Server builders need a tower cooler with its own fan for a single processor in a 4U chassis. The chassis fans alone don't move enough air past the processor. Normal processors for this socket take up to 130 W, but short bursts go far higher and must not slow the machine.

The cooler runs day and night in a server room, with air moving from front to rear. It mounts on an LGA115x board. The processor lid is 32 x 32 mm and stands 8 mm above the board. The server's backplate has four M3 threaded posts on a 75 x 75 mm square, flush with the board's top. The fan plugs into the board's four-pin speed-controlled header.

A technician must be able to change a failed fan without disturbing the joint on the processor, and nothing loose may fall onto the board. Servers travel with the cooler fitted, so the shipper must be told what the packing has to do.

This is a mid-priced product in a competitive market. The maker is a sheet-metal heat-sink shop. It has no money for moulds or casting tools, and final assembly is by hand.

| Target or limit | Value |
|---|---|
| Yearly volume | 50,000 |
| Lid temperature at 250 W, air at 35 °C | 73 °C at most |
| Clamp force on the lid | 130 to 222 N |
| Height above the board | 150 mm at most |
| Width across the air stream | 105 mm at most |
| Length along the air stream | 115 mm at most |
| Mass | 500 g is the socket's guide; 950 g is the ceiling if the heat demands it |
| Sideways shock in use | 4 g, with the base staying flat on the lid |
| Openings on the fan's intake side | 8 mm at most |
| Fan supply | 12 V, under 1 A |

The designer's answer:

**What 250 W and 38 K ask for**

The lid may stand 73 − 35 = 38 K above the air, so the whole path from lid to air may have 38 / 250 = 0.152 K/W. Everything else follows from that figure and from a lid only 32 mm square.

The mechanical cases are the clamp, which must stay between 130 and 222 N whoever tightens it, and a 4 g sideways shock on a tall mass that stands on a small lid.

**Lifting the heat into the air stream**

A solid column is the simplest tower. In copper, 40 mm square and 120 mm tall, it weighs 0.04² × 0.12 × 8,960 = 1.7 kg, well over the ceiling. In aluminium it weighs about 0.5 kg, but its average temperature lies QL/3kA = 250 × 0.12 / (3 × 200 × 0.0016) = 31 K below its foot. That leaves 7 K for everything else.

I therefore use U-shaped copper heat pipes of 6 mm with a sintered wick. I plan on no more than 60 W per pipe. Four pipes would carry 62.5 W each; five carry 50 W, or 25 W per leg, on average; the inner three take more, which must be worked out. At 8 mm pitch, the outer two of five lie exactly over the lid's edges, and a sixth would push the outer axes 4 mm beyond them. The bends have a radius of 12 mm, twice the diameter, which is about the tightest that pipe makers offer.

The ten legs stand in two rows along the air stream, at 11 mm pitch. Each row hides in the shadow of its first leg.

**Fan and fins**

A 120 mm fan breaks the 105 mm width limit. An 80 mm fan has about three quarters of the area of a 92 mm one. I take a bought 92 x 92 x 25 mm fan rated at 40 CFM (19 l/s) free and 80 Pa blocked.

The stack has 40 aluminium fins, 0.4 mm thick at 2 mm pitch. Each has about 5,340 mm² of metal after its holes, so both sides of 40 fins give 0.43 m². At an estimated 12 l/s through the 1.6 mm gaps, friction is about 12 Pa. If I closed the gaps to 1.1 mm, it would rise to about 28 Pa. With 14 to 15 l/s in all, a straight-line fan curve leaves only about 18 Pa, so the wider gap stays.

The fan reaches about 10 mm below the lowest fin. That air passes the pipe bends above the base. The fins lose that flow, so a baffle must close the path; it isn't in the model yet.

**A base in two metals**

Copper is needed only where the heat is concentrated. The contact plate is copper, 39 x 42 x 6.5 mm, with half-round grooves that leave 3.4 mm under the pipes. The block that closes over them is extruded aluminium and weighs about 53 g; in copper it would weigh about 177 g. Its two side notches let the pipes turn upward.

A flat steel bracket, 2 mm thick, is screwed under the block and reaches out to the four posts. It costs far less metal than a block that spans 75 mm.

**Clamp force that doesn't depend on the hand**

Plain screws would set the force by torque. I use shoulder screws with springs: the shoulder stops on the post after 3 mm, and the spring alone sets the load. The wire is 0.9 mm, the mean coil 5.6 mm, with four active coils. The rate is 81,500 × 0.9⁴ / (8 × 5.6³ × 4) = 9.5 N/mm. From 12 mm free to 7.5 mm fitted gives 43 N, and four springs give 171 N. A clip under each arm keeps the screw captive.

**Bracing the tower**

Ten thin legs alone would carry the fins like stilts. A saddle of 1 mm steel joins them to the block. It is a channel 39 mm wide, open along the air stream. Four tabs are screwed to the block's ends, and the lips turn outward under the lowest fin, soldered to it and to all ten legs.

**A fan that lifts off**

Wire clips hooked into the fins are cheap, but they are loose parts over a live board, and they leave the top and sides open to leaking air. I rivet the fan to an aluminium hood of 0.8 mm that closes the top and the front of the sides.

One captive thumb screw holds the hood. Its thread needs more than a 0.4 mm fin, so a 1.5 mm top plate carries a rivet nut. The ten pipe tips pass through the hood and stop it turning. At the foot, two folded guides drop between rails on the fins and catches on the saddle, with 0.4 mm of play. The fan's weight leans them on the rails.

Lifting the hood straight up also uncovers the two front clamp screws. The rear corners of fins and hood are cut back for the screwdriver.

**How the pieces are made at 50,000 a year**

- Fins, saddle, top plate, bracket and hood come from progressive dies, so each has one sheet thickness. The fins hook together by folded edges.
- The block is extruded, sawn, milled and tapped, so its section is constant along the pipes.
- The contact plate is sawn from bar and grooved.
- Aluminium that must be soldered is nickel plated.
- Springs are coiled from spring steel wire.
- Pipes, fan, wire guard, screws, clips, rivet nut and push rivets are bought, so no mould is needed.

**Order of assembly**

1. Lay the pipes in the contact plate with solder paste. Lower the block over the legs, 4.5 mm to the rear, then move it forward and seat it.
2. Lower the saddle over the legs and screw it on.
3. Paste the lips, slide on the fins, and fill the channel behind each leg with a needle. Add the top plate with its nut.
4. Solder everything in one pass with tin-bismuth near 150 °C, which keeps the vapour pressure in the sealed pipes low. Skim the contact face once it is cold.
5. Fit the bracket, springs, shoulder screws and clips.
6. Clip the thumb screw into the hood. Rivet guard, fan and hood together, slide them down and tighten the thumb screw.

**Check against the brief**

- **Lid temperature: to be tested.** My estimate is 0.13 K/W, which gives 35 + 250 × 0.13 = 68 °C. More cautious sums reach 0.17 K/W, or 78 °C, which would miss. The baffle must come first, then a stronger fan if the sum stays above 0.152 K/W. At 295 W, the heat load in the program, the 0.13 K/W estimate gives 73 °C with nothing in hand. A normal 130 W processor stays below 58 °C either way.
- **Clamp force: met at nominal size, 171 N.** All four posts 1 mm too high would take off 38 N and still leave 133 N, but without the springs' own spread: their drawing needs a load tolerance, and the posts a height tolerance.
- **Height: met, 135 mm of 150** to the pinched pipe tips.
- **Width: met, 93.6 mm of 105** over the hood.
- **Length: met, 104 mm of 115** from guard to rear fin edge.
- **Mass: guide of 500 g missed, ceiling of 950 g met, 820 g.** The pipes, fins and fan that carry 250 W take most of it.
- **Shock in use: 4 g holds only as a rigid-body sum, to be tested.** The clamp resists 171 N × 16 mm = 2.7 N m. With the centre of mass about 55 mm above the lid, each g adds 0.44 N m, so the base starts to tip at about 6 g, or just under 5 g with all four posts 1 mm too high. The tower's swing isn't in that sum; if it adds over a fifth, the saddle must be stiffened.
- **Intake openings: met, 5.6 mm of 8** between the guard's rings.
- **Fan supply: met,** 4.2 W / 12 V = 0.35 A of 1 A, through a keyed four-pin plug.
- **Fan change: met.** The sink stays clamped, and the thumb screw leaves with the hood.
- **Running day and night: not shown.** The fan's bearing and rated life must be asked of its supplier.
- **Volume:** the processes suit 50,000 a year. **Cost: not costed.** The bought parts, plating and dies must be priced.

The weak spot is transport. Drops and bumps exceed 6 g, so a server shipped with the cooler fitted needs packing that braces the tower inside the chassis. Outer cushioning alone can hardly keep a drop below 4 g. The shipper must be told to hold the tower on all four sides, clear of the sealed pipe tips; that brace is still to be designed.

design.py (build123d, millimetres) builds the pieces and their assembly, and ends with product, the parts list, where each made piece names the folder of its shop programs. Its other words: bodies: what moves as one, the first standing still; joins: how the copies of a body hold; joints: a tree, each at 0 in the pose drawn; after: joints that move first; holds_by: the pair that keeps a setting, or hand, or load; flexible: thin and springy; stops: copies that meet at the end of a range; springs: their two ends; cables: drawn only; order: each copy with the way it comes from, and how far; show: about six seconds of the product at work; stands: false if it is held, hung or bolted down; mounted: what a wall, door or bench holds; set: formed after fitting; comes_out: pulls right out; prop: only held or worked on; hosted: borne by the machine named in part_of; part_of: the larger machine; yearly: how many are made in a year; spec: the ratings, loads, sizes and flows of such a product; tools: tool points with their payload; tolerances: datums, sizes and fits that matter, by piece.

FILE: design.py
"""4U active CPU tower cooler: five heat pipes, a zipped fin stack and a 92 mm fan on a lift-off hood."""
import math

from build123d import *


# Mounting: LGA115x, processor lid 8 above the board; the server's backplate has M3 posts on 75 x 75, flush with the board's top
SOCKET = 75
STROKE = 3  # the shoulder then seats on the backplate's post
TIP_L, SHANK_D, HEAD_Z, HEAD_D, HEAD_H = 3.5, 4, 22, 7, 5
CLIP_GROOVE, CLIP_D, CLIP_T = 3.2, 7, 0.6  # DIN 6799
SPRING_D, SPRING_WIRE, SPRING_COILS = 6.5, 0.9, 4
SPRING_FREE = 12  # 14 N loose, 43 N on the board
CHIP, CHIP_LID, CHIP_H = 37.5, 32, 4.4  # LGA115x package
WATTS = 295

# Bracket
BRACKET_Z, BRACKET_T, BRACKET_D, ARM_W, SHANK_HOLE = 9.5, 2, 72, 11, 4.4
BRACKET_HOLE = 4  # under the countersink
WINDOW_PLAY, WINDOW_R = 1, 2  # round the contact plate

# Base block and contact plate
BLOCK_W, BLOCK_D, BLOCK_H, BLOCK_R = 59, 67, 10, 0.6
WAIST, NOTCH, NOTCH_R = 39, 52, 4.5  # the pipe legs pass through the two notches
BLOCK_Z = BRACKET_Z + BRACKET_T
CONTACT_Z, CONTACT_D = 8.5, 42
GROOVE_D, CHANNEL_PLAY = 6.3, 0.3  # as extruded; solder fills the grooves
M3, M3_PITCH, M3_CORE = 3, 0.5, 2.5
SCREW_L, SCREW_HEAD, SCREW_SEAT = 8, 5.5, 6.3  # ISO 7046 M3 x 8; the head lies flush in a countersink of 6.3
TAP_DEPTH, DRILL_DEPTH, TAP_MOUTH = 8.5, 10, 4
BRACKET_SCREWS = [(sx * 24, sy * (NOTCH + BLOCK_D) / 4) for sx in (-1, 1) for sy in (-1, 1)]

# Heat pipes
PIPES, PIPE_D, PIPE_Z, PIPE_R = 5, 6, 15, 12  # bent at 2 d, the tightest that pipe makers offer
PIPE_SEAT = 6.2  # grooves, collars and holes leave 0.1 of solder round the pipe
LEG_RUN = 2  # straight and round below the lowest fin
BASE_PITCH, LEG_PITCH, LEG_X, LEG_MIDDLE, BULGE_X = 8, 11, 23, 4.5, 33
DOME_Z, PINCH_Z, PINCH_D = 135, 135.5, 3
BASE_Y = [BASE_PITCH * (i - (PIPES - 1) / 2) for i in range(PIPES)]
LEG_Y = [LEG_MIDDLE + LEG_PITCH * (i - (PIPES - 1) / 2) for i in range(PIPES)]
LEGS = [(x, y) for x in (-LEG_X, LEG_X) for y in LEG_Y]

# Fins
FINS, FIN_T, FIN_PITCH, FIN_Z, FIN_W, FIN_REAR = 40, 0.4, 2, 48.5, 90, 32
FIN_FRONT, FIN_HOLE = -25.5, 10  # the hole clears the rivet nut
FIN_LOCKS = [(-20, -16), (20, 22.5), (23.5, 26)]  # folded edges, from y to y
PASTE_W, PASTE_REACH = 2, 5  # a channel behind each leg takes the solder paste needle
RAIL_Y, RAIL = -21, (32.5, 36)  # folded edges on which the hood's guides slide, from x to x
STEP = [(27.5, FIN_FRONT, 1), (32, RAIL_Y, 0.5), (FIN_W / 2, RAIL_Y, 0.5)]  # front corners, clear of the rivet heads
TAIL = [(38, FIN_REAR, 2), (22, 44, 3)]  # rear edge of fins and hood, clear of the screwdriver

# Saddle
SADDLE_T, SADDLE_R, SADDLE_LEAN = 1, 0.5, 19
SADDLE_Z = BLOCK_Z + BLOCK_H
SADDLE_H = FIN_Z - SADDLE_Z
SADDLE_FOOT = BLOCK_D / 2 - 1.5  # half the length of a wall at the floor
SADDLE_TOP = SADDLE_FOOT - (SADDLE_H - 2 * (SADDLE_R + SADDLE_T)) * math.tan(math.radians(SADDLE_LEAN))
LIP_X = 29.5  # the lips turn outward round the legs and carry the lowest fin
CATCH_ROOT, CATCH_TIP, CATCH_FRONT, CATCH_REAR = 32, 36, -27.2, -25  # an arm of each lip holds the hood's foot
LIP = [(WAIST / 2 + SADDLE_R, -SADDLE_TOP, 0), (LEG_X, CATCH_FRONT, 1), (CATCH_TIP, CATCH_FRONT, 0.5), (CATCH_TIP, CATCH_REAR, 0.5),
       (CATCH_ROOT, CATCH_REAR, 0.5), (LIP_X, LEG_Y[0], 3), (LIP_X, SADDLE_FOOT, 1), (WAIST / 2 + SADDLE_R, SADDLE_FOOT, 0)]
TAB_X, TAB_W, TAB_DROP, TAB_R, TAB_SCREW_DROP = 13, 10, 8.5, 3, 4.5
TAB_HOLE, TAB_SEAT = 4.4, 5.8  # the heads stand 0.25 proud of this thin sheet
TAB_Y = BLOCK_D / 2 + 0.3  # inside of a tab, with play for the extrusion; the screws draw it in

# Top plate
PLATE_T, PLATE_R = 1.5, 2  # it lies on the fins' folded edges and carries the hood
NUT_HEAD, NUT_HEAD_T, NUT_HOLE, NUT_BODY, NUT_COLLAR = 8, 0.8, 5, 4.9, 6.8  # blind rivet nut M3
NUT_L, NUT_THREAD, NUT_NECK, NUT_MOUTH = 6.4, 3.7, 3.7, 4.5  # as set; the thumb screw's thread backs off into the plain neck
WELL_D, WELL_H = 9, NUT_HEAD_T + CLIP_T  # the nut's head and the thumb screw's clip fill it, and the hood is clamped on them
PLATE_Z = FIN_Z + FINS * FIN_PITCH

# Fan: 92 x 25, holes on 82.5
FAN_S, FAN_T, FAN_P, FAN_HOLE, FAN_R = 92, 25, 82.5, 4.3, 4.5
FAN_Y, FAN_Z = -28.5, 84  # outlet face, axis
FRONT_FLANGE, REAR_FLANGE, BORE, MOUTH = 4, 4.8, 88.5, 91
POCKET_RIM, POCKET_DEPTH, BOSS_D = 2, 2, 9
EJECTOR_D, EJECTOR_DEPTH, EJECTOR_AT = 4, 0.2, 32.5
LEAD_NOTCH_X, LEAD_ANGLE = 30, 240
STRUTS, STRUT_W, STRUT_H = 4, 5, 3
HUB_D, CUP_D, BLADES, BLADE_TIP, FIRST_BLADE = 35, 19.5, 7, 43.3, 105
HUB_TOP, CUP_SINK, CUP_T = FAN_T - 0.5, 0.3, 0.8
FAN_HOLES = [(sx * FAN_P / 2, sy * FAN_P / 2) for sx in (-1, 1) for sy in (-1, 1)]

# Hood
HOOD_T, HOOD_R, HOOD_BOTTOM, HOOD_HOLE = 0.8, 0.8, 37, 6.5
HOOD_W = FAN_S + 2 * HOOD_T
HOOD_Z = PLATE_Z + PLATE_T + HOOD_T
HOOD_BEND = HOOD_R + HOOD_T
HOOD_FRONT = FAN_Y + 0.3  # the cut edges stay behind the ears, on which the fan seats
CHEEK = [(-23, HOOD_BOTTOM, 1), (-14.3, 82, 60), (-13.6, 106.5, 12), (FIN_REAR, 123, 1)]  # swept edge: y, z, radius
EAR_L, EAR_R, EAR_HOLE, RELIEF = 11.4, 2, 4.6, 1
EARS = [(HOOD_BOTTOM, 49), (117.5, HOOD_Z - HOOD_BEND)]  # the fan's four seats, from z to z
EAR_X = HOOD_W / 2 - EAR_L
GUIDE_X, GUIDE_Z, GUIDE_TIP = 43.5, (50, 59), 43  # each lower ear rises inside this x and folds back as a guide
GUIDE_FRONT, GUIDE_REAR = CATCH_REAR + 0.3, RAIL_Y - 0.1  # the fan's weight leans it on the rail; its tapered end drops behind the catch
GUIDE = [(GUIDE_REAR - 2, GUIDE_Z[1], 1), (GUIDE_REAR, 55.5, 3), (GUIDE_REAR, 48, 3), (GUIDE_REAR - 1.6, GUIDE_TIP, 0.4),  # y, z, radius
         (GUIDE_FRONT + 0.8, GUIDE_TIP, 0.4), (GUIDE_FRONT, 46.5, 3), (GUIDE_FRONT, GUIDE_Z[0], 0.4)]
THUMB_D, THUMB_H, THUMB_RIM = 12, 3, 1.5
THUMB_L, THUMB_NECK_D, THUMB_NECK_L, THUMB_POINT, THUMB_HOLE = 9, 2.3, 5, 1, 3.2
THUMB_CLIP_D = 6  # DIN 6799, on the neck under the hood

# Guard: wire finger guard for a 92 fan
WIRE, RINGS, FIRST_RING, RING_PITCH = 1.6, 6, 8, 7.2
RING_R = [FIRST_RING + i * RING_PITCH for i in range(RINGS)]
VEE_R, CRANK_AT, CRANK_H, CRANK_R, CRANK_ANGLE = 6, 45.5, 4.6, 2.4, 45
EYE_R, NECK_R, EYE_ANGLE = 3.2, 2, 280
WELD_SET = 0.25  # the welded crossings sink into each other
RIVET_D, RIVET_HEAD, RIVET_H, RIVET_BARB, RIVET_TIP = 4.2, 7.2, 2.8, 5.2, 2.2
RIVET_GRIP = FRONT_FLANGE + WIRE

# Lead: four-pin fan plug, 2.54 pitch
PLUG_W, PLUG_L, PLUG_H, PLUG_PITCH, PLUG_Y = 10.7, 12.8, 4.9, 2.54, 12
HEADER_WALL, KEY_W, KEY_H, KEY_PLAY, RAMP_H = 2 * PLUG_PITCH, 0.8, 1, 0.25, 0.6  # the header's wall spans pins 1 to 3
KEY_X = PLUG_PITCH / 2  # over pin 2; seen from the wires with the keys on top, pin 1 is on the right
LEAD_D = 1.4
COIL_R, COIL_Z, COIL_PITCH = 15, 39, 6  # 275 of lead, coiled round the plug as it is shipped

UP = (Align.CENTER, Align.CENTER, Align.MIN)
DOWN = (Align.CENTER, Align.CENTER, Align.MAX)


def both_sides(half):
    """Corners (x, y, radius) of a right half, followed by their mirror images."""
    return half + [(-x, y, r) for x, y, r in reversed(half)]


def outline(corners):
    """The face inside corners (x, y, radius)."""
    with BuildSketch() as sketch:
        with BuildLine():
            FilletPolyline([c[:2] for c in corners], radius=[c[2] for c in corners], close=True)
        make_face()
    return sketch.sketch


def polar(r, degrees):
    return r * math.cos(math.radians(degrees)), r * math.sin(math.radians(degrees))


def make_contact_plate():
    height = PIPE_Z - CONTACT_Z
    with BuildPart() as plate:
        with BuildSketch(Plane.YZ):
            Rectangle(CONTACT_D, height, align=(Align.CENTER, Align.MIN))
            with Locations([(y, height) for y in BASE_Y]):
                Circle(PIPE_SEAT / 2, mode=Mode.SUBTRACT)
        extrude(amount=WAIST / 2, both=True)
    return plate.part


def block_section():
    """The extruded section in y, z: a channel for the contact plate, with the upper halves of the pipe seats."""
    with BuildSketch() as section:
        RectangleRounded(BLOCK_D, BLOCK_H, BLOCK_R, align=(Align.CENTER, Align.MIN))
        Rectangle(CONTACT_D + 2 * CHANNEL_PLAY, PIPE_Z - BLOCK_Z, align=(Align.CENTER, Align.MIN), mode=Mode.SUBTRACT)
        with Locations([(y, PIPE_Z - BLOCK_Z) for y in BASE_Y]):
            Circle(GROOVE_D / 2, mode=Mode.SUBTRACT)
    return section.sketch


def make_base_block():
    with BuildPart() as block:
        with BuildSketch(Plane.YZ):
            add(block_section())
        extrude(amount=BLOCK_W / 2, both=True)
        with BuildSketch(), GridLocations(WAIST + BLOCK_W, 0, 2, 1):
            RectangleRounded(BLOCK_W, NOTCH, NOTCH_R)
        extrude(amount=BLOCK_H, mode=Mode.SUBTRACT)
        with Locations(Plane.XY.rotated((180, 0, 0))), Locations(BRACKET_SCREWS):
            CounterSinkHole(M3 / 2, TAP_MOUTH / 2, BLOCK_H, 90)
        for side in (-1, 1):
            face = Plane((0, side * BLOCK_D / 2, BLOCK_H - TAB_SCREW_DROP), (1, 0, 0), (0, side, 0))
            with Locations(face), GridLocations(2 * TAB_X, 0, 2, 1):
                CounterSinkHole(M3 / 2, TAP_MOUTH / 2, TAP_DEPTH, 90)
                Cylinder(M3_CORE / 2, DRILL_DEPTH, align=DOWN, mode=Mode.SUBTRACT)
    return block.part


def make_heat_pipe(i):  # a sealed tube with a wick, drawn solid
    """Origin in the middle of the evaporator. The pinched end lies left and right in turn."""
    r, shift, foot_z = PIPE_D / 2, LEG_Y[i] - BASE_Y[i], FIN_Z - LEG_RUN
    rise = foot_z - PIPE_Z
    lean, upright = Vector(0, shift, rise - PIPE_R / 2).normalized(), Vector(0, 0, 1)
    with BuildPart() as pipe:
        for side in (-1, 1):
            start, foot = Vector(side * (BULGE_X - PIPE_R), 0, 0), Vector(side * LEG_X, shift, rise)
            bulge = Vector(side * BULGE_X, 0, 0) + lean * PIPE_R
            span, ways = foot - bulge, lean + upright  # two arcs with equal tangents lead from the bulge to the leg
            tangent = span.dot(span) / (span.dot(ways) + math.sqrt(span.dot(ways) ** 2 + 2 * (1 - lean.Z) * span.dot(span)))
            middle = (bulge + foot + (lean - upright) * tangent) / 2
            with BuildLine() as path:
                Line((0, 0, 0), start)
                TangentArc(start, bulge, tangent=(side, 0, 0))
                TangentArc(bulge, middle, tangent=lean)
                TangentArc(foot, middle, tangent=-upright)
            with BuildSketch(Plane.YZ):
                Circle(r)
            sweep(path=path.wire())
            neck, top, nub = HOOD_Z - foot_z, PINCH_Z - foot_z, PINCH_D / 2
            if (side < 0) == (i % 2 == 0):
                leg = [(r, neck, 2), (nub, neck + 2.5, 1), (nub, top, 1), (0, top, 0)]
            else:
                leg = [(r, DOME_Z - foot_z, 2.5), (0, DOME_Z - foot_z, 0)]
            with BuildSketch(Plane(foot, (1, 0, 0), (0, -1, 0))):
                add(outline([(0, 0, 0), (r, 0, 0), *leg]))
            revolve(axis=Axis(foot, upright))
    return pipe.part


FIN_OUTLINE = both_sides([*STEP, (FIN_W / 2, FIN_REAR, 1), *TAIL])


def keyhole(wall=0):  # the collar runs on round the paste channel, where a fin die would leave it open
    """A leg's seat with its paste channel, grown by wall."""
    with BuildSketch() as hole:
        Circle(PIPE_SEAT / 2 + wall)
        with Locations((0, PASTE_REACH / 2)):
            SlotOverall(PASTE_REACH + 2 * wall, PASTE_W + 2 * wall, rotation=90)
    return hole.sketch


def make_fin_stack():  # separate plates whose folded edges hook into each other, drawn as one piece
    with BuildPart() as fin:
        with BuildSketch():
            add(outline(FIN_OUTLINE))
            Circle(FIN_HOLE / 2, mode=Mode.SUBTRACT)
        extrude(amount=FIN_T, dir=(0, 0, 1))
    with BuildPart() as stack:
        with BuildSketch():
            with Locations(LEGS):  # collars
                add(keyhole(FIN_T))
            for y0, y1 in FIN_LOCKS:
                with Locations((0, (y0 + y1) / 2)), GridLocations(FIN_W - FIN_T, 0, 2, 1):
                    Rectangle(FIN_T, y1 - y0)
            with Locations((0, RAIL_Y + FIN_T / 2)), GridLocations(sum(RAIL), 0, 2, 1):
                Rectangle(RAIL[1] - RAIL[0], FIN_T)
        extrude(amount=FINS * FIN_PITCH)
        with Locations([(0, 0, i * FIN_PITCH) for i in range(FINS)]):
            add(fin.part)
        with BuildSketch(), Locations(LEGS):
            add(keyhole())
        extrude(amount=FINS * FIN_PITCH, mode=Mode.SUBTRACT)
    return stack.part


def make_saddle():
    t, r, bend, half = SADDLE_T, SADDLE_R, SADDLE_R + SADDLE_T, WAIST / 2
    with BuildPart() as saddle:
        with BuildSketch(Plane.XZ):  # floor and walls, up to the lips
            add(outline(both_sides([(half, 0, bend), (half, SADDLE_H - t, r), (half + bend, SADDLE_H - t, 0), (half + bend, SADDLE_H, 0), (half - t, SADDLE_H, bend), (half - t, t, r)])))
        extrude(amount=SADDLE_FOOT, both=True)
        with BuildSketch(Plane.YZ):
            add(outline([(-SADDLE_FOOT, 0, 0), (SADDLE_FOOT, 0, 0), (SADDLE_FOOT, SADDLE_H, 0), (-SADDLE_TOP, SADDLE_H, 0), (-SADDLE_TOP, SADDLE_H - bend, 0), (-SADDLE_FOOT, bend, 0)]))
        extrude(amount=half + r, both=True, mode=Mode.INTERSECT)
        with BuildSketch(Plane.XY.offset(SADDLE_H)):
            add(outline(LIP))
            mirror(about=Plane.YZ)
        extrude(amount=t, dir=(0, 0, -1))
        with BuildSketch(Plane.XY.offset(SADDLE_H)), Locations([(0, y) for y in LEG_Y]):  # the legs' seats run on through the bend
            SlotCenterToCenter(2 * LEG_X, PIPE_SEAT)
        extrude(amount=-bend, mode=Mode.SUBTRACT)
        with BuildSketch(Plane.YZ), Locations([(y, SADDLE_H - bend) for y in LEG_Y]):
            Circle(PIPE_SEAT / 2)
        extrude(amount=half, both=True, mode=Mode.SUBTRACT)
        Box(WAIST - 2 * bend, 2 * (TAB_Y - r), t, align=UP)
        with BuildPart():  # four tabs
            with BuildSketch(Plane.YZ):
                add(outline(both_sides([(TAB_Y, 0, r), (TAB_Y, -TAB_DROP, 0), (TAB_Y + t, -TAB_DROP, 0), (TAB_Y + t, t, bend)])))
            extrude(amount=half, both=True)
            with BuildSketch(Plane.XZ), GridLocations(2 * TAB_X, 0, 2, 1):
                RectangleRounded(TAB_W, 2 * TAB_DROP, TAB_R)
            extrude(amount=BLOCK_D, both=True, mode=Mode.INTERSECT)
            for side in (-1, 1):
                face = Plane((0, side * (TAB_Y + t), -TAB_SCREW_DROP), (1, 0, 0), (0, side, 0))
                with Locations(face), GridLocations(2 * TAB_X, 0, 2, 1):
                    CounterSinkHole(TAB_HOLE / 2, TAB_SEAT / 2, t, 90)
    return saddle.part


def bracket_outline():
    """A frame with four round-ended arms along the diagonals."""
    hole, reach, end = SOCKET / 2, ARM_W / math.sqrt(2), ARM_W / 2 - 0.1
    corner = [(BLOCK_W / 2, BLOCK_W / 2 - reach, 3), (hole + reach, hole, end), (hole, hole + reach, end), (BRACKET_D / 2 - reach, BRACKET_D / 2, 3)]
    return both_sides([(x, -y, r) for x, y, r in reversed(corner)] + corner)


WINDOW = both_sides([(WAIST / 2 + WINDOW_PLAY, side * (CONTACT_D / 2 + WINDOW_PLAY), WINDOW_R) for side in (-1, 1)])
POSTS = [(sx * SOCKET / 2, sy * SOCKET / 2) for sx in (-1, 1) for sy in (-1, 1)]


def make_bracket():
    with BuildPart() as bracket:
        with BuildSketch():
            add(outline(bracket_outline()))
            add(outline(WINDOW), mode=Mode.SUBTRACT)
            with Locations(POSTS):
                Circle(SHANK_HOLE / 2, mode=Mode.SUBTRACT)
        extrude(amount=BRACKET_T, dir=(0, 0, 1))
        with Locations(Plane.XY.rotated((180, 0, 0))), Locations(BRACKET_SCREWS):
            CounterSinkHole(BRACKET_HOLE / 2, SCREW_SEAT / 2, BRACKET_T, 90)
    return bracket.part


PLATE_OUTLINE = both_sides([*[(x, y, PLATE_R) for x, y, _ in STEP], (FIN_W / 2, FIN_REAR, PLATE_R)])


def make_top_plate():
    with BuildPart() as plate:
        with BuildSketch():
            add(outline(PLATE_OUTLINE))
        extrude(amount=PLATE_T, dir=(0, 0, 1))
        Cone(WELL_D / 2, WELL_D / 2 + WELL_H, WELL_H, align=DOWN)
        with Locations((0, 0, PLATE_T)):
            Cone(WELL_D / 2, WELL_D / 2 + WELL_H, WELL_H, align=DOWN, mode=Mode.SUBTRACT)
        Hole(NUT_HOLE / 2)
        with Locations(LEGS):
            Hole(PIPE_SEAT / 2)
    return plate.part


def make_rivet_nut():
    """As set: the neck fills the hole and has folded to a collar behind the sheet."""
    with BuildPart() as nut:
        Cylinder(NUT_HEAD / 2, NUT_HEAD_T, align=UP)
        Cylinder(NUT_HOLE / 2, PLATE_T, align=DOWN)
        Cylinder(NUT_BODY / 2, NUT_L, align=DOWN)
        with Locations((0, 0, -PLATE_T)):
            Cylinder(NUT_COLLAR / 2, NUT_BODY - NUT_NECK, align=DOWN)
        with Locations((0, 0, NUT_HEAD_T)):
            CounterBoreHole(M3 / 2, NUT_NECK / 2, NUT_HEAD_T + NUT_L - NUT_THREAD)
            CounterSinkHole(M3 / 2, NUT_MOUTH / 2, NUT_L, 90)
    return nut.part


def make_hood():
    """Origin on the top face, at the thumb screw."""
    half, height, root = HOOD_W / 2, HOOD_Z - HOOD_BOTTOM, FAN_Y + HOOD_BEND
    rear = TAIL[-1][1]
    with BuildPart() as hood:
        with BuildSketch(Plane.XZ.offset(-HOOD_FRONT)):  # top and two cheeks
            add(outline(both_sides([(half - HOOD_T, -HOOD_T, HOOD_R), (half - HOOD_T, -height, 0), (half, -height, 0), (half, 0, HOOD_BEND)])))
        extrude(amount=rear - HOOD_FRONT, dir=(0, 1, 0))
        with BuildSketch():
            add(outline(both_sides([(half, FAN_Y, 0), (half, FIN_REAR, 0), *TAIL])))
        extrude(amount=height, dir=(0, 0, -1), mode=Mode.INTERSECT)
        with BuildSketch(Plane.YZ):
            add(outline([(FAN_Y, 0, 0), (FAN_Y, -height, 0), *[(y, z - HOOD_Z, r) for y, z, r in CHEEK], (FIN_REAR, -HOOD_BEND, 0), (rear, -HOOD_BEND, 0), (rear, 0, 0)]))
        extrude(amount=half, both=True, mode=Mode.INTERSECT)
        for z0, z1 in EARS:
            seat = Plane.XY.offset(z0 - HOOD_Z)
            with BuildSketch(seat.offset(-RELIEF)), Locations((0, root + RELIEF / 2)), GridLocations(HOOD_W, 0, 2, 1):  # room for the ear and its reliefs
                Rectangle(2 * HOOD_BEND, EAR_L, align=(Align.CENTER, Align.MAX))
            extrude(amount=z1 - z0 + RELIEF + (RELIEF if z0 == HOOD_BOTTOM else HOOD_BEND), mode=Mode.SUBTRACT)
            with BuildPart() as ears:
                with BuildSketch(seat):
                    add(outline([(half, root + RELIEF, 0), (half, FAN_Y, HOOD_BEND), (EAR_X, FAN_Y, 0), (EAR_X, FAN_Y + HOOD_T, 0), (half - HOOD_T, FAN_Y + HOOD_T, HOOD_R), (half - HOOD_T, root + RELIEF, 0)]))
                extrude(amount=z1 - z0, dir=(0, 0, 1))
                fillet(ears.edges().filter_by(Axis.Y).group_by(Axis.X)[0], EAR_R)
                mirror(about=Plane.YZ)
        with BuildPart():  # two guides
            x, (low, high) = EAR_X - HOOD_BEND, (z - HOOD_Z for z in GUIDE_Z)
            with BuildSketch():
                add(outline([(GUIDE_X - EAR_R, FAN_Y, 0), (x, FAN_Y, HOOD_BEND), (x, RAIL_Y, 0), (x + HOOD_T, RAIL_Y, 0), (x + HOOD_T, FAN_Y + HOOD_T, HOOD_R), (GUIDE_X - EAR_R, FAN_Y + HOOD_T, 0)]))
            extrude(amount=height, dir=(0, 0, -1))
            with BuildSketch(Plane.YZ):
                add(outline([(FAN_Y, low, 0), (FAN_Y, high, 0), *[(y, z - HOOD_Z, r) for y, z, r in GUIDE]]))
            extrude(amount=half, both=True, mode=Mode.INTERSECT)
            with BuildSketch(Plane.XZ.offset(-FAN_Y)):
                add(outline([(EAR_X, high, 0), (GUIDE_X, high, EAR_R), (GUIDE_X, FAN_Z - FAN_P / 2 - HOOD_Z, 0), (EAR_X, FAN_Z - FAN_P / 2 - HOOD_Z, 0)]))
            extrude(amount=HOOD_T, dir=(0, 1, 0))
            mirror(about=Plane.YZ)
        with Locations(Plane.XZ.offset(-FAN_Y)), Locations((0, FAN_Z - HOOD_Z)), Locations(FAN_HOLES):  # fan 92 seat
            Hole(EAR_HOLE / 2, HOOD_T)
        with Locations(LEGS):
            Hole(HOOD_HOLE / 2, HOOD_T)
        Hole(THUMB_HOLE / 2, HOOD_T)
    return hood.part

def guard_arm():
    """Centre line of one arm along +x, from the end of the vee: straight, cranked down to the fan, curled into an eye."""
    angle = math.radians(CRANK_ANGLE)
    slope = (CRANK_H - 2 * CRANK_R * (1 - math.cos(angle))) / math.sin(angle)
    neck = math.acos(NECK_R / (NECK_R + EYE_R))
    neck_at = FAN_P / math.sqrt(2) - (NECK_R + EYE_R) * math.sin(neck)
    with BuildLine(Plane.XZ) as crank:
        Line((VEE_R, CRANK_H), (CRANK_AT, CRANK_H))
        down = JernArc((CRANK_AT, CRANK_H), (1, 0), CRANK_R, -CRANK_ANGLE)
        ramp = Line(down @ 1, down @ 1 + down % 1 * slope)
        level = JernArc(ramp @ 1, ramp % 1, CRANK_R, CRANK_ANGLE)
        Line(level @ 1, (neck_at, 0))
    with BuildLine() as eye:
        turn = JernArc((neck_at, 0), (1, 0), NECK_R, math.degrees(neck))
        JernArc(turn @ 1, turn % 1, EYE_R, -EYE_ANGLE)
    return Wire([*crank.edges(), *eye.edges()])


def make_guard():
    """Two legs, each two arms joined by a vee, with the rings welded behind them. The eyes' middle plane is z = 0."""
    right, left = (guard_arm().rotate(Axis.Z, a) for a in (45, 135))
    with BuildLine() as vee:
        TangentArc((*polar(VEE_R, 135), CRANK_H), (*polar(VEE_R, 45), CRANK_H), tangent=(1, -1, 0))
    path = Wire([*left.edges(), *vee.edges(), *right.edges()])
    with BuildPart() as guard:
        with BuildSketch(Plane(path @ 0, z_dir=path % 0)):
            Circle(WIRE / 2)
        sweep(path=path)
        add(guard.part.rotate(Axis.Z, 180))
        with Locations((0, 0, CRANK_H - WIRE + WELD_SET)):
            for radius in RING_R:
                Torus(radius, WIRE / 2)
    return guard.part


def make_fan_frame():
    """The outlet face lies on z = 0 and the air flows toward -z."""
    with BuildPart() as frame:
        Cylinder(FAN_S / 2 - 0.1, FAN_T, align=UP)
        for z, thickness, side in ((0, REAR_FLANGE, 1), (FAN_T - FRONT_FLANGE, FRONT_FLANGE, -1)):
            with BuildSketch(Plane.XY.offset(z)):
                RectangleRounded(FAN_S, FAN_S, FAN_R)
                with Locations(FAN_HOLES):
                    Circle(FAN_HOLE / 2, mode=Mode.SUBTRACT)
                with Locations((side * LEAD_NOTCH_X, 3.5 - FAN_S / 2)):  # lead keeper
                    Rectangle(5, 2.2, mode=Mode.SUBTRACT)
                    with Locations((side * 1.75, -2)):
                        Rectangle(1.5, 4, mode=Mode.SUBTRACT)
            extrude(amount=thickness)
        with BuildSketch(Plane.XY.offset(FAN_T)) as pockets:  # between rim, ring, bosses and ribs
            Rectangle(FAN_S - 2 * POCKET_RIM, FAN_S - 2 * POCKET_RIM)
            Circle(MOUTH / 2 + 1.5, mode=Mode.SUBTRACT)
            with Locations(FAN_HOLES):
                Circle(BOSS_D / 2, mode=Mode.SUBTRACT)
            for angle in (45, 135):
                Rectangle(2 * FAN_S, POCKET_RIM, rotation=angle, mode=Mode.SUBTRACT)
            fillet(pockets.vertices(), 0.6)
        extrude(amount=-POCKET_DEPTH, mode=Mode.SUBTRACT)
        with Locations((0, 0, FAN_T - POCKET_DEPTH)), PolarLocations(FAN_P / 2, 4), GridLocations(0, 2 * EJECTOR_AT, 1, 2):
            Cylinder(EJECTOR_D / 2, EJECTOR_DEPTH, align=DOWN, mode=Mode.SUBTRACT)
        with BuildSketch(Plane.XZ):  # duct with its bell mouth
            Polygon((0, 0), (BORE / 2, 0), (BORE / 2, FAN_T - 3), (MOUTH / 2, FAN_T), (0, FAN_T), align=None)
        revolve(axis=Axis.Z, mode=Mode.SUBTRACT)
        with BuildSketch():  # motor base on its struts
            Circle(HUB_D / 2)
            with PolarLocations(0, STRUTS, LEAD_ANGLE):
                Rectangle(BORE / 2 + 0.5, STRUT_W, align=(Align.MIN, Align.CENTER))
        extrude(amount=STRUT_H)
    return frame.part


def make_fan_rotor():
    """Forward-swept blades; it turns anticlockwise as seen from the inlet."""
    low, high = STRUT_H + 1, FAN_T - 1.5
    with BuildPart() as blade:
        for z, lag in ((high, 0), (high - 5, 16), (high - 12, 31), (low, 42)):
            lead = [(HUB_D / 2 - 3.5, -33 - lag * 1.1), (30, -11 - lag), (BLADE_TIP + 1, 3 - lag)]  # radius, angle
            front = [polar(r, a) for r, a in lead]
            back = [polar(r, a - math.degrees((1.2 + 0.04 * r) / r)) for r, a in lead]
            with BuildSketch(Plane.XY.offset(z)):
                with BuildLine():
                    ThreePointArc(front)
                    Line(front[2], back[2])
                    ThreePointArc(back[::-1])
                    Line(back[0], front[0])
                make_face()
        loft()
        with BuildSketch(Plane.XZ):
            add(outline([(0, 0, 0), (BLADE_TIP, 0, 0), (BLADE_TIP, high + 0.1, 3), (0, high + 0.1, 0)]))
        revolve(axis=Axis.Z, mode=Mode.INTERSECT)
    with BuildPart() as rotor:
        with Locations((0, 0, STRUT_H + 0.4)):
            Cylinder(HUB_D / 2, HUB_TOP - STRUT_H - 0.4, align=UP)
        fillet(rotor.edges().group_by(Axis.Z)[-1], 2.5)
        with PolarLocations(0, BLADES, FIRST_BLADE):
            add(blade.part)
        with Locations((0, 0, HUB_TOP)):
            Hole(CUP_D / 2, CUP_SINK + CUP_T)
    return rotor.part


def make_fan_cup():  # only the end of the rotor's steel cup and shaft, without the motor inside
    with BuildPart() as cup:
        Cylinder(CUP_D / 2, CUP_T, align=UP)
        Cylinder(1.5, CUP_T + CUP_SINK, align=UP)
    return cup.part


def make_plug():
    """Mates with a four-pin fan header (Molex 47053): keys on both sides of its wall, and a ramp for its friction lock."""
    with BuildPart() as plug:
        Box(PLUG_W, PLUG_L, PLUG_H, align=UP)
        with Locations((KEY_X, PLUG_L / 4, PLUG_H)), GridLocations(HEADER_WALL + 2 * KEY_PLAY + KEY_W, 0, 2, 1):
            Box(KEY_W, PLUG_L / 2, KEY_H, align=UP)
        with BuildSketch(Plane.YZ.offset(KEY_X)), Locations((PLUG_L / 2, PLUG_H)):
            Polygon((0, 0), (-2 * RAMP_H, RAMP_H), (-3 * RAMP_H, RAMP_H), (-4 * RAMP_H, 0), align=None)
        extrude(amount=HEADER_WALL / 2 + KEY_PLAY, both=True)
        with BuildSketch(Plane.XZ.offset(-PLUG_L / 2)), Locations((0, PLUG_H / 2)), GridLocations(PLUG_PITCH, 0, 4, 1):
            Rectangle(1, 1)
        extrude(amount=PLUG_L / 2, mode=Mode.SUBTRACT)
    return plug.part


def make_push_rivet():
    """As set: the pin has spread the split tip behind the flange."""
    r, head, end = RIVET_D / 2, RIVET_HEAD / 2, -RIVET_GRIP - RIVET_TIP
    with BuildPart() as rivet:
        with BuildSketch(Plane.XZ):
            add(outline([(0, end, 0), (r - 0.4, end, 0), (RIVET_BARB / 2, -RIVET_GRIP, 0), (r, -RIVET_GRIP, 0), (r, 0, 0), (head, 0, 0), (head, RIVET_H / 2, 0.4),
                         (r, RIVET_H / 2, 0), (r, RIVET_H / 2 + 0.2, 0), (head, RIVET_H / 2 + 0.2, 0), (head, RIVET_H, 0.5), (0, RIVET_H, 0)]))
        revolve(axis=Axis.Z)
        with Locations((0, 0, end)), PolarLocations(1.1, 4):
            Box(r, 0.7, RIVET_TIP + 2, align=(Align.MIN, Align.CENTER, Align.MIN), mode=Mode.SUBTRACT)
    return rivet.part


def cross_recess(width, depth):
    with BuildPart() as recess:
        Cone(width / 6, width / 2, depth, align=DOWN)
        with BuildSketch():
            Rectangle(width, width / 4)
            Rectangle(width / 4, width)
        extrude(amount=-depth, mode=Mode.INTERSECT)
    return recess.part


def make_countersunk_screw():
    with BuildPart() as screw:
        Cylinder(M3 / 2, SCREW_L, align=DOWN)
        Cone(M3 / 2, SCREW_SEAT / 2, (SCREW_SEAT - M3) / 2, align=DOWN)
        Cylinder(SCREW_HEAD / 2, SCREW_L, align=DOWN, mode=Mode.INTERSECT)
        add(cross_recess(3, 1.6), mode=Mode.SUBTRACT)
    return screw.part


def make_thumb_screw():
    with BuildPart() as screw:
        with BuildSketch(Plane.XZ):  # domed head, neck, thread and point
            add(outline([(0, THUMB_H, 0), (THUMB_D / 4, THUMB_H, THUMB_D / 2), (THUMB_D / 2, THUMB_RIM, 0.8), (THUMB_D / 2, 0, 0), (THUMB_NECK_D / 2, 0, 0), (THUMB_NECK_D / 2, -THUMB_NECK_L, 0),
                         (M3 / 2, -THUMB_NECK_L, 0), (M3 / 2, THUMB_POINT - THUMB_L, 0), (M3 / 2 - THUMB_POINT, -THUMB_L, 0), (0, -THUMB_L, 0)]))
        revolve(axis=Axis.Z)
        with Locations((0, 0, THUMB_H)):
            add(cross_recess(4.4, 2.2), mode=Mode.SUBTRACT)
    return screw.part


def make_shoulder_screw():
    """The tip lies on z = 0."""
    with BuildPart() as screw:
        Cylinder(M3 / 2, TIP_L, align=UP)
        with Locations((0, 0, TIP_L)):
            Cylinder(SHANK_D / 2, HEAD_Z - TIP_L, align=UP)
        with Locations((0, 0, HEAD_Z)):
            Cylinder(HEAD_D / 2, HEAD_H, align=UP)
        chamfer([screw.edges().group_by(Axis.Z)[k][0] for k in (0, -1)], 0.4)
        with BuildSketch(Plane.XY.offset(BRACKET_Z)):  # clip groove
            Circle(SHANK_D / 2)
            Circle(CLIP_GROOVE / 2, mode=Mode.SUBTRACT)
        extrude(amount=-CLIP_T - 0.05, mode=Mode.SUBTRACT)
        with Locations((0, 0, HEAD_Z + HEAD_H)):
            add(cross_recess(5, 2.8), mode=Mode.SUBTRACT)
    return screw.part


def make_clip(groove=CLIP_GROOVE, outside=CLIP_D):
    with BuildPart() as clip:
        with BuildSketch():
            Circle(outside / 2)
            Circle(groove / 2, mode=Mode.SUBTRACT)
            Rectangle(outside, 0.85 * groove, align=(Align.MIN, Align.CENTER), mode=Mode.SUBTRACT)
        extrude(amount=CLIP_T)
    return clip.part


def make_spring():  # a coil, drawn as the tube that it fills
    with BuildPart() as spring:
        with BuildSketch():
            Circle(SPRING_D / 2)
            Circle(SPRING_D / 2 - SPRING_WIRE, mode=Mode.SUBTRACT)
        extrude(amount=HEAD_Z - BLOCK_Z)
    return spring.part


def make_processor():
    with BuildPart() as processor:
        Box(CHIP_LID, CHIP_LID, CHIP_H, align=DOWN)
        with Locations((0, 0, -CHIP_H)):
            Box(CHIP, CHIP, 1.2, align=UP)
    return processor.part


FAN = Location((0, FAN_Y, FAN_Z), (90, 0, 0))

if __name__ == "__main__":
    screw, rivet = make_countersunk_screw(), make_push_rivet()
    shoulder_screw, spring, clip = make_shoulder_screw(), make_spring(), make_clip()
    assembly = Compound(children=[
        Pos(0, 0, BLOCK_Z) * make_base_block(),  # Base block-1
        Pos(0, 0, CONTACT_Z) * make_contact_plate(),  # Contact plate-1
        Pos(0, BASE_Y[0], PIPE_Z) * make_heat_pipe(0),  # Heat pipe A-1
        Pos(0, BASE_Y[1], PIPE_Z) * make_heat_pipe(1),  # Heat pipe B-1
        Pos(0, BASE_Y[2], PIPE_Z) * make_heat_pipe(2),  # Heat pipe C-1
        Pos(0, BASE_Y[3], PIPE_Z) * make_heat_pipe(3),  # Heat pipe D-1
        Pos(0, BASE_Y[4], PIPE_Z) * make_heat_pipe(4),  # Heat pipe E-1
        Pos(0, 0, SADDLE_Z) * make_saddle(),  # Saddle-1
        *[Location((x, s * (TAB_Y + SADDLE_T + (SCREW_SEAT - TAB_SEAT) / 2), SADDLE_Z - TAB_SCREW_DROP), (-90 * s, 0, 0)) * screw for s in (-1, 1) for x in (-TAB_X, TAB_X)],  # Base screw
        Pos(0, 0, FIN_Z) * make_fin_stack(),  # Fin stack-1
        Pos(0, 0, PLATE_Z) * make_top_plate(),  # Top plate-1
        Pos(0, 0, PLATE_Z + PLATE_T - WELL_H) * make_rivet_nut(),  # Rivet nut-1
        Pos(0, 0, BRACKET_Z) * make_bracket(),  # Bracket-1
        *[Location((x, y, BRACKET_Z), (180, 0, 0)) * screw for x, y in BRACKET_SCREWS],  # Base screw
        *[Pos(x, y, 0) * shoulder_screw for x, y in POSTS],  # Shoulder screw
        *[Pos(x, y, BLOCK_Z) * spring for x, y in POSTS],  # Spring
        *[Location((x, y, BRACKET_Z - CLIP_T), (0, 0, 0 if x < 0 else 180)) * clip for x, y in POSTS],  # Clip
        Pos(0, 0, HOOD_Z) * make_hood(),  # Hood-1
        Pos(0, 0, HOOD_Z) * make_thumb_screw(),  # Thumb screw-1
        Location((0, 0, HOOD_Z - HOOD_T - CLIP_T), (0, 0, -90)) * make_clip(THUMB_NECK_D, THUMB_CLIP_D),  # Thumb screw clip-1
        FAN * make_fan_frame(),  # Fan frame-1
        FAN * make_fan_rotor(),  # Fan rotor-1
        FAN * Pos(0, 0, HUB_TOP - CUP_SINK - CUP_T) * make_fan_cup(),  # Fan rotor cup-1
        FAN * Pos(0, 0, FAN_T + WIRE / 2) * make_guard(),  # Fan guard-1
        *[FAN * Pos(x, y, FAN_T + WIRE) * rivet for x, y in FAN_HOLES],  # Push rivet
        *[FAN * Location((x, y, -HOOD_T), (180, 0, 0)) * rivet for x, y in FAN_HOLES],  # Push rivet
        Pos(0, PLUG_Y, SADDLE_Z + SADDLE_T) * make_plug(),  # Fan plug-1
        Pos(0, 0, CONTACT_Z) * make_processor(),  # Processor-1
    ])

FAN_NAME = "axial fan 92 x 92 x 25, 12 V 4.2 W, PWM, 3800 rpm, 40 CFM, 80 Pa"
PIPE_NAMES = [f"Heat pipe {letter}" for letter in "ABCDE"]
PIPE_COPIES, FOUR = [f"{name}-1" for name in PIPE_NAMES], range(1, 5)
X, Y, Z = [1, 0, 0], [0, 1, 0], [0, 0, 1]
FRONT, BELOW = [0, -1, 0], [0, 0, -1]
TIGHTEN, UNSCREW = 360 * STROKE / M3_PITCH, 360 * (THUMB_NECK_L - HOOD_T - CLIP_T) / M3_PITCH
HOOD_LIFT = 100


def copies(name, numbers=FOUR):
    return [f"{name}-{n}" for n in numbers]


def m3(start, end, male=True):
    return {"male": male, "d": M3, "pitch": M3_PITCH, "from": [0, 0, start], "to": [0, 0, end]}


def lead(k, colour):
    """Core k of the fan's lead: from the motor along a strut, down behind the fan, and coiled in the saddle to the plug."""
    across, behind, pin = (k - 1.5) * LEAD_D, FAN_Y + LEAD_D / 2, (1.5 - k) * PLUG_PITCH
    way = polar(1, LEAD_ANGLE)
    on_strut = [[r * way[0] - across * way[1], behind, FAN_Z + r * way[1] + across * way[0]] for r in (HUB_D / 2 - 3, 36)]
    return {"d": LEAD_D, "finish": f"{colour} plastic", "through": [
        *[["hood", point, [way[0], 0, way[1]]] for point in on_strut],
        ["hood", [-14.5 + across, behind, FAN_Z - FAN_S / 2], [0.5, 0, -1]],
        ["frame", [-7 + 2 * across, FAN_Y - 1 + across, 27 + across], [1, 0, -0.3]],
        ["frame", [8 + across, FAN_Y + 6 - across, 27 - across], [0.3, 1, 0]],
        *[["frame", [x, PLUG_Y + y, COIL_Z - COIL_PITCH * n / 4 - across], [-y, x, 0]] for n in range(7) for x, y in [polar(COIL_R, 90 * n)]],
        ["frame", [-COIL_R / 2, PLUG_Y - COIL_R + across, 26 - across], X],
        ["frame", [pin, PLUG_Y - PLUG_L / 2, SADDLE_Z + SADDLE_T + PLUG_H / 2], Y]]}


product = {
    "name": "4U active CPU tower cooler",
    "yearly": 50000,
    "pieces": {
        "Base block": {"folder": "base_block", "material": "aluminium 6063-T6", "finish": "nickel"},
        "Contact plate": {"folder": "contact_plate", "material": "copper", "finish": "nickel"},
        "Fin stack": {"folder": "fin_stack", "material": "aluminium 1050-H14", "finish": "nickel"},
        "Saddle": {"folder": "saddle", "material": "steel DC01", "finish": "nickel"},
        "Top plate": {"folder": "top_plate", "material": "aluminium 5052-H32", "finish": "nickel"},
        "Bracket": {"folder": "bracket", "material": "structural steel S355", "finish": "nickel"},
        "Hood": {"folder": "hood", "material": "aluminium 5052-H32", "finish": "aluminium"},
        "Spring": {"folder": "spring", "material": "spring steel", "finish": "steel"},
        **{name: {"bought": f"heat pipe 6 x 305, sintered wick, water, nickel plated, bent to drawing, legs offset {abs(leg - base):g}", "material": "copper", "finish": "nickel", "grams": 32}
           for name, leg, base in zip(PIPE_NAMES, LEG_Y, BASE_Y)},
        "Fan guard": {"bought": "wire finger guard for a 92 fan, holes 82.5, chrome plated", "material": "steel", "finish": "chrome", "grams": 20},
        "Fan frame": {"bought": FAN_NAME, "material": "pbt, glass-filled", "finish": "#2f333d plastic", "grams": 62},
        "Fan rotor": {"bought": FAN_NAME, "material": "pbt, glass-filled", "finish": "#2f333d plastic", "grams": 36},
        "Fan rotor cup": {"bought": FAN_NAME, "material": "steel", "finish": "zinc steel", "grams": 2},
        "Fan plug": {"bought": "4-pin PWM fan plug, 2.54 pitch, keyed, crimped on the fan's lead", "material": "PA6", "finish": "white plastic", "grams": 1},
        "Push rivet": {"bought": "nylon push rivet 4.2, grip 5 to 6", "material": "PA6", "finish": "black plastic", "grams": 0.25, "flexible": True},  # body and pin as one piece
        "Base screw": {"bought": "countersunk cross-recess screw M3 x 8, ISO 7046, with thread lock", "material": "steel", "finish": "nickel", "threads": [m3((M3 - SCREW_SEAT) / 2, -SCREW_L)]},
        "Thumb screw": {"bought": "captive thumb screw M3 x 9, reduced shank, cone point, low head 12, cross recess, nylon locking patch", "material": "steel", "finish": "nickel", "threads": [m3(-THUMB_NECK_L, THUMB_POINT - THUMB_L)]},
        "Thumb screw clip": {"bought": "DIN6799 2.3"},
        "Shoulder screw": {"bought": "captive heat sink shoulder screw 4 x 18.5, M3, grooved for a clip", "material": "steel", "finish": "nickel", "threads": [m3(TIP_L, 0)], "hosted": True},
        "Rivet nut": {"bought": "blind rivet nut M3, flat head, sheet 0.5-2, steel", "material": "steel", "finish": "zinc steel", "grams": 0.9, "set": True,
                      "threads": [m3(NUT_THREAD - NUT_L, -NUT_L, male=False)]},
        "Clip": {"bought": "DIN6799 3.2"},
        "Processor": {"bought": f"processor, LGA115x package, as a heat load of {WATTS} W", "material": "copper", "finish": "nickel", "grams": 28, "prop": True},
    },
    "bodies": {
        "frame": ["Base block-1"],
        "hood": ["Hood-1", "Fan frame-1", "Fan guard-1", "Thumb screw clip-1", *copies("Push rivet", range(1, 9))],
        "rotor": ["Fan rotor-1", "Fan rotor cup-1"],
        "thumb screw": ["Thumb screw-1"],
        **{f"screw {n}": [f"Shoulder screw-{n}", f"Clip-{n}"] for n in FOUR},
    },
    "joins": [
        *[[pipe, other, "solder"] for pipe in PIPE_COPIES for other in ("Contact plate-1", "Base block-1", "Saddle-1", "Fin stack-1", "Top plate-1")],  # tin-bismuth, one reflow
        ["Contact plate-1", "Base block-1", "solder"],  # the nickel on the aluminium takes the solder
        ["Saddle-1", "Fin stack-1", "solder"],  # both are nickel plated
        *[[rivet, "Fan frame-1", "snap"] for rivet in copies("Push rivet", range(1, 9))],  # the tip goes in shut and the pin spreads it
        ["Rivet nut-1", "Top plate-1", "stake"],  # its neck is folded by a pulling tool
        ["Fan plug-1", "Saddle-1", "rests"],  # as shipped; in use it sits on the board's fan header
        ["Contact plate-1", "Processor-1", "rests"],  # on thermal paste, and pressed with 171 N once the four screws are home
    ],
    "joints": [
        # The thumb screw clamps the hood; a hand holds it only while it is lifted off, with the plug pulled
        {"name": "hood", "type": "slide", "on": "frame", "moves": "hood", "at": [0, 0, HOOD_Z], "axis": Z, "range": [0, HOOD_LIFT], "comes_out": True, "after": {"thumb screw": UNSCREW}, "holds_by": "hand"},
        # Once out of the nut, the thumb screw's thread meets its clip, so that it stays in the hood and leaves with it
        {"name": "thumb screw", "type": "screw", "on": "frame", "moves": "thumb screw", "at": [0, 0, HOOD_Z], "axis": Z, "pitch": M3_PITCH, "range": [0, UNSCREW], "comes_out": True},
        {"name": "fan", "type": "hinge", "on": "hood", "moves": "rotor", "at": [0, FAN_Y, FAN_Z], "axis": FRONT},
        # These slide in the bracket; their thread and their lower stop are the posts of the server's backplate
        *[{"name": f"screw {n}", "type": "screw", "on": "frame", "moves": f"screw {n}", "at": [x, y, BLOCK_Z], "axis": BELOW, "pitch": M3_PITCH, "range": [0, TIGHTEN],
           **({"after": {"thumb screw": UNSCREW, "hood": HOOD_LIFT}} if y < 0 else {})}  # the fan covers the front pair
          for n, (x, y) in zip(FOUR, POSTS)],
    ],
    "stops": [{"joint": f"screw {n}", "at": 0, "between": [f"Clip-{n}", "Bracket-1"]} for n in FOUR],
    "springs": [{"copy": f"Spring-{n}", "from": ["frame", [x, y, BLOCK_Z]], "to": [f"screw {n}", [x, y, HEAD_Z]]} for n, (x, y) in zip(FOUR, POSTS)],
    "cables": [lead(k, colour) for k, colour in enumerate(("black", "red", "yellow", "blue"))],  # ground, 12 V, tachometer, PWM
    "order": [
        {"put": ["Contact plate-1"]},
        *[{"put": [pipe], "from": Z, "travel": 130} for pipe in reversed(PIPE_COPIES)],
        {"put": ["Base block-1"], "path": [[0, 0, 7], [0, LEG_MIDDLE, 0], [0, 0, 120]]},
        {"put": ["Saddle-1"], "from": Z, "travel": 125},
        {"put": copies("Base screw", (1, 2)), "from": FRONT, "travel": 12},
        {"put": copies("Base screw", (3, 4)), "from": Y, "travel": 12},
        {"put": ["Fin stack-1"], "from": Z, "travel": 90},  # onto the pasted lips; a needle then fills the ten paste channels
        {"group": "top", "steps": [{"put": ["Top plate-1"]}, {"put": ["Rivet nut-1"], "from": Z, "travel": 10}]},
        {"put": ["@top"], "from": Z, "travel": 15},  # the sink is now reflowed in a jig, and its contact face is skimmed when it is cold
        {"put": ["Bracket-1"], "from": BELOW, "travel": 10},
        {"put": copies("Base screw", range(5, 9)), "from": BELOW, "travel": 12},
        {"put": copies("Spring"), "from": Z, "travel": 15},
        {"put": copies("Shoulder screw"), "from": Z, "travel": 25},
        {"put": copies("Clip", (1, 2)), "from": [-1, 0, 0], "travel": 10},
        {"put": copies("Clip", (3, 4)), "from": X, "travel": 10},
        {"group": "hood", "steps": [{"put": ["Hood-1"]}, {"put": ["Thumb screw-1"], "from": Z, "travel": 12}, {"put": ["Thumb screw clip-1"], "from": Y, "travel": 50}]},
        {"group": "fan and hood", "steps": [
            {"put": ["Fan frame-1", "Fan rotor-1", "Fan rotor cup-1"]},
            {"put": ["Fan guard-1"], "from": FRONT, "travel": 15},
            {"put": copies("Push rivet"), "from": FRONT, "travel": 15},
            {"put": ["@hood"], "from": Y, "travel": 15},
            {"put": copies("Push rivet", range(5, 9)), "from": Y, "travel": 15}]},
        {"put": ["@fan and hood"], "from": Z, "travel": 105},  # the thumb screw then goes into the nut
        {"put": ["Fan plug-1"], "from": Y, "travel": 50},  # it comes on the fan's lead and is tucked in from the front
        {"put": ["Processor-1"], "from": BELOW, "travel": 15},  # in the server, the cooler is lowered onto it
    ],

    "show": [
        {"move": {"thumb screw": UNSCREW}, "seconds": 0.6},
        {"move": {"hood": HOOD_LIFT}, "seconds": 0.8},
        {"move": {"screw 1": TIGHTEN, "screw 4": TIGHTEN}, "seconds": 0.6},
        {"move": {"screw 2": TIGHTEN, "screw 3": TIGHTEN}, "seconds": 0.6},
        {"move": {"hood": 0}, "seconds": 0.8},
        {"move": {"thumb screw": 0}, "seconds": 0.6},
        {"move": {"fan": 1440}, "seconds": 2.4, "steady": True},
    ],
    "tolerances": {"Bracket": {"general": "ISO 2768-mK", "datums": [[0, BLOCK_D / 2, BRACKET_T]],
                               "features": [{"at": [x, y, BRACKET_T / 2], "d": SHANK_HOLE, "position": 0.2} for x, y in POSTS]},
                   "Contact plate": {"general": "ISO 2768-mK", "datums": [[0, 0, 0]], "features": [{"at": [0, 0, 0], "place": 0.025, "ra": 0.8}]}},  # flat within 0.05 after the reflow
    "stands": False,
    "mounted": ["Processor-1"],  # the server holds the processor, and the four shoulder screws hold the cooler on it
    "part_of": "server",
    "spec": {
        "size": [94, 104, 136], "grams": 820, "volts": 12, "watts": 4.2,
        "mates": [["Hood-1", "fan 92 seat"], ["Fan frame-1", "fan 92"], ["Bracket-1", "holes 75"], ["Shoulder screw-1", "M3"]],
        "swap": {"pull": Z, "grip": "Fin stack-1", "release": "hood", "tools": True, "undo": ["Thumb screw-1", *copies("Shoulder screw")]},  # the hood comes off first, with the fan
        "air": {"in": FRONT, "watts": WATTS, "rise": 18},
    },
}
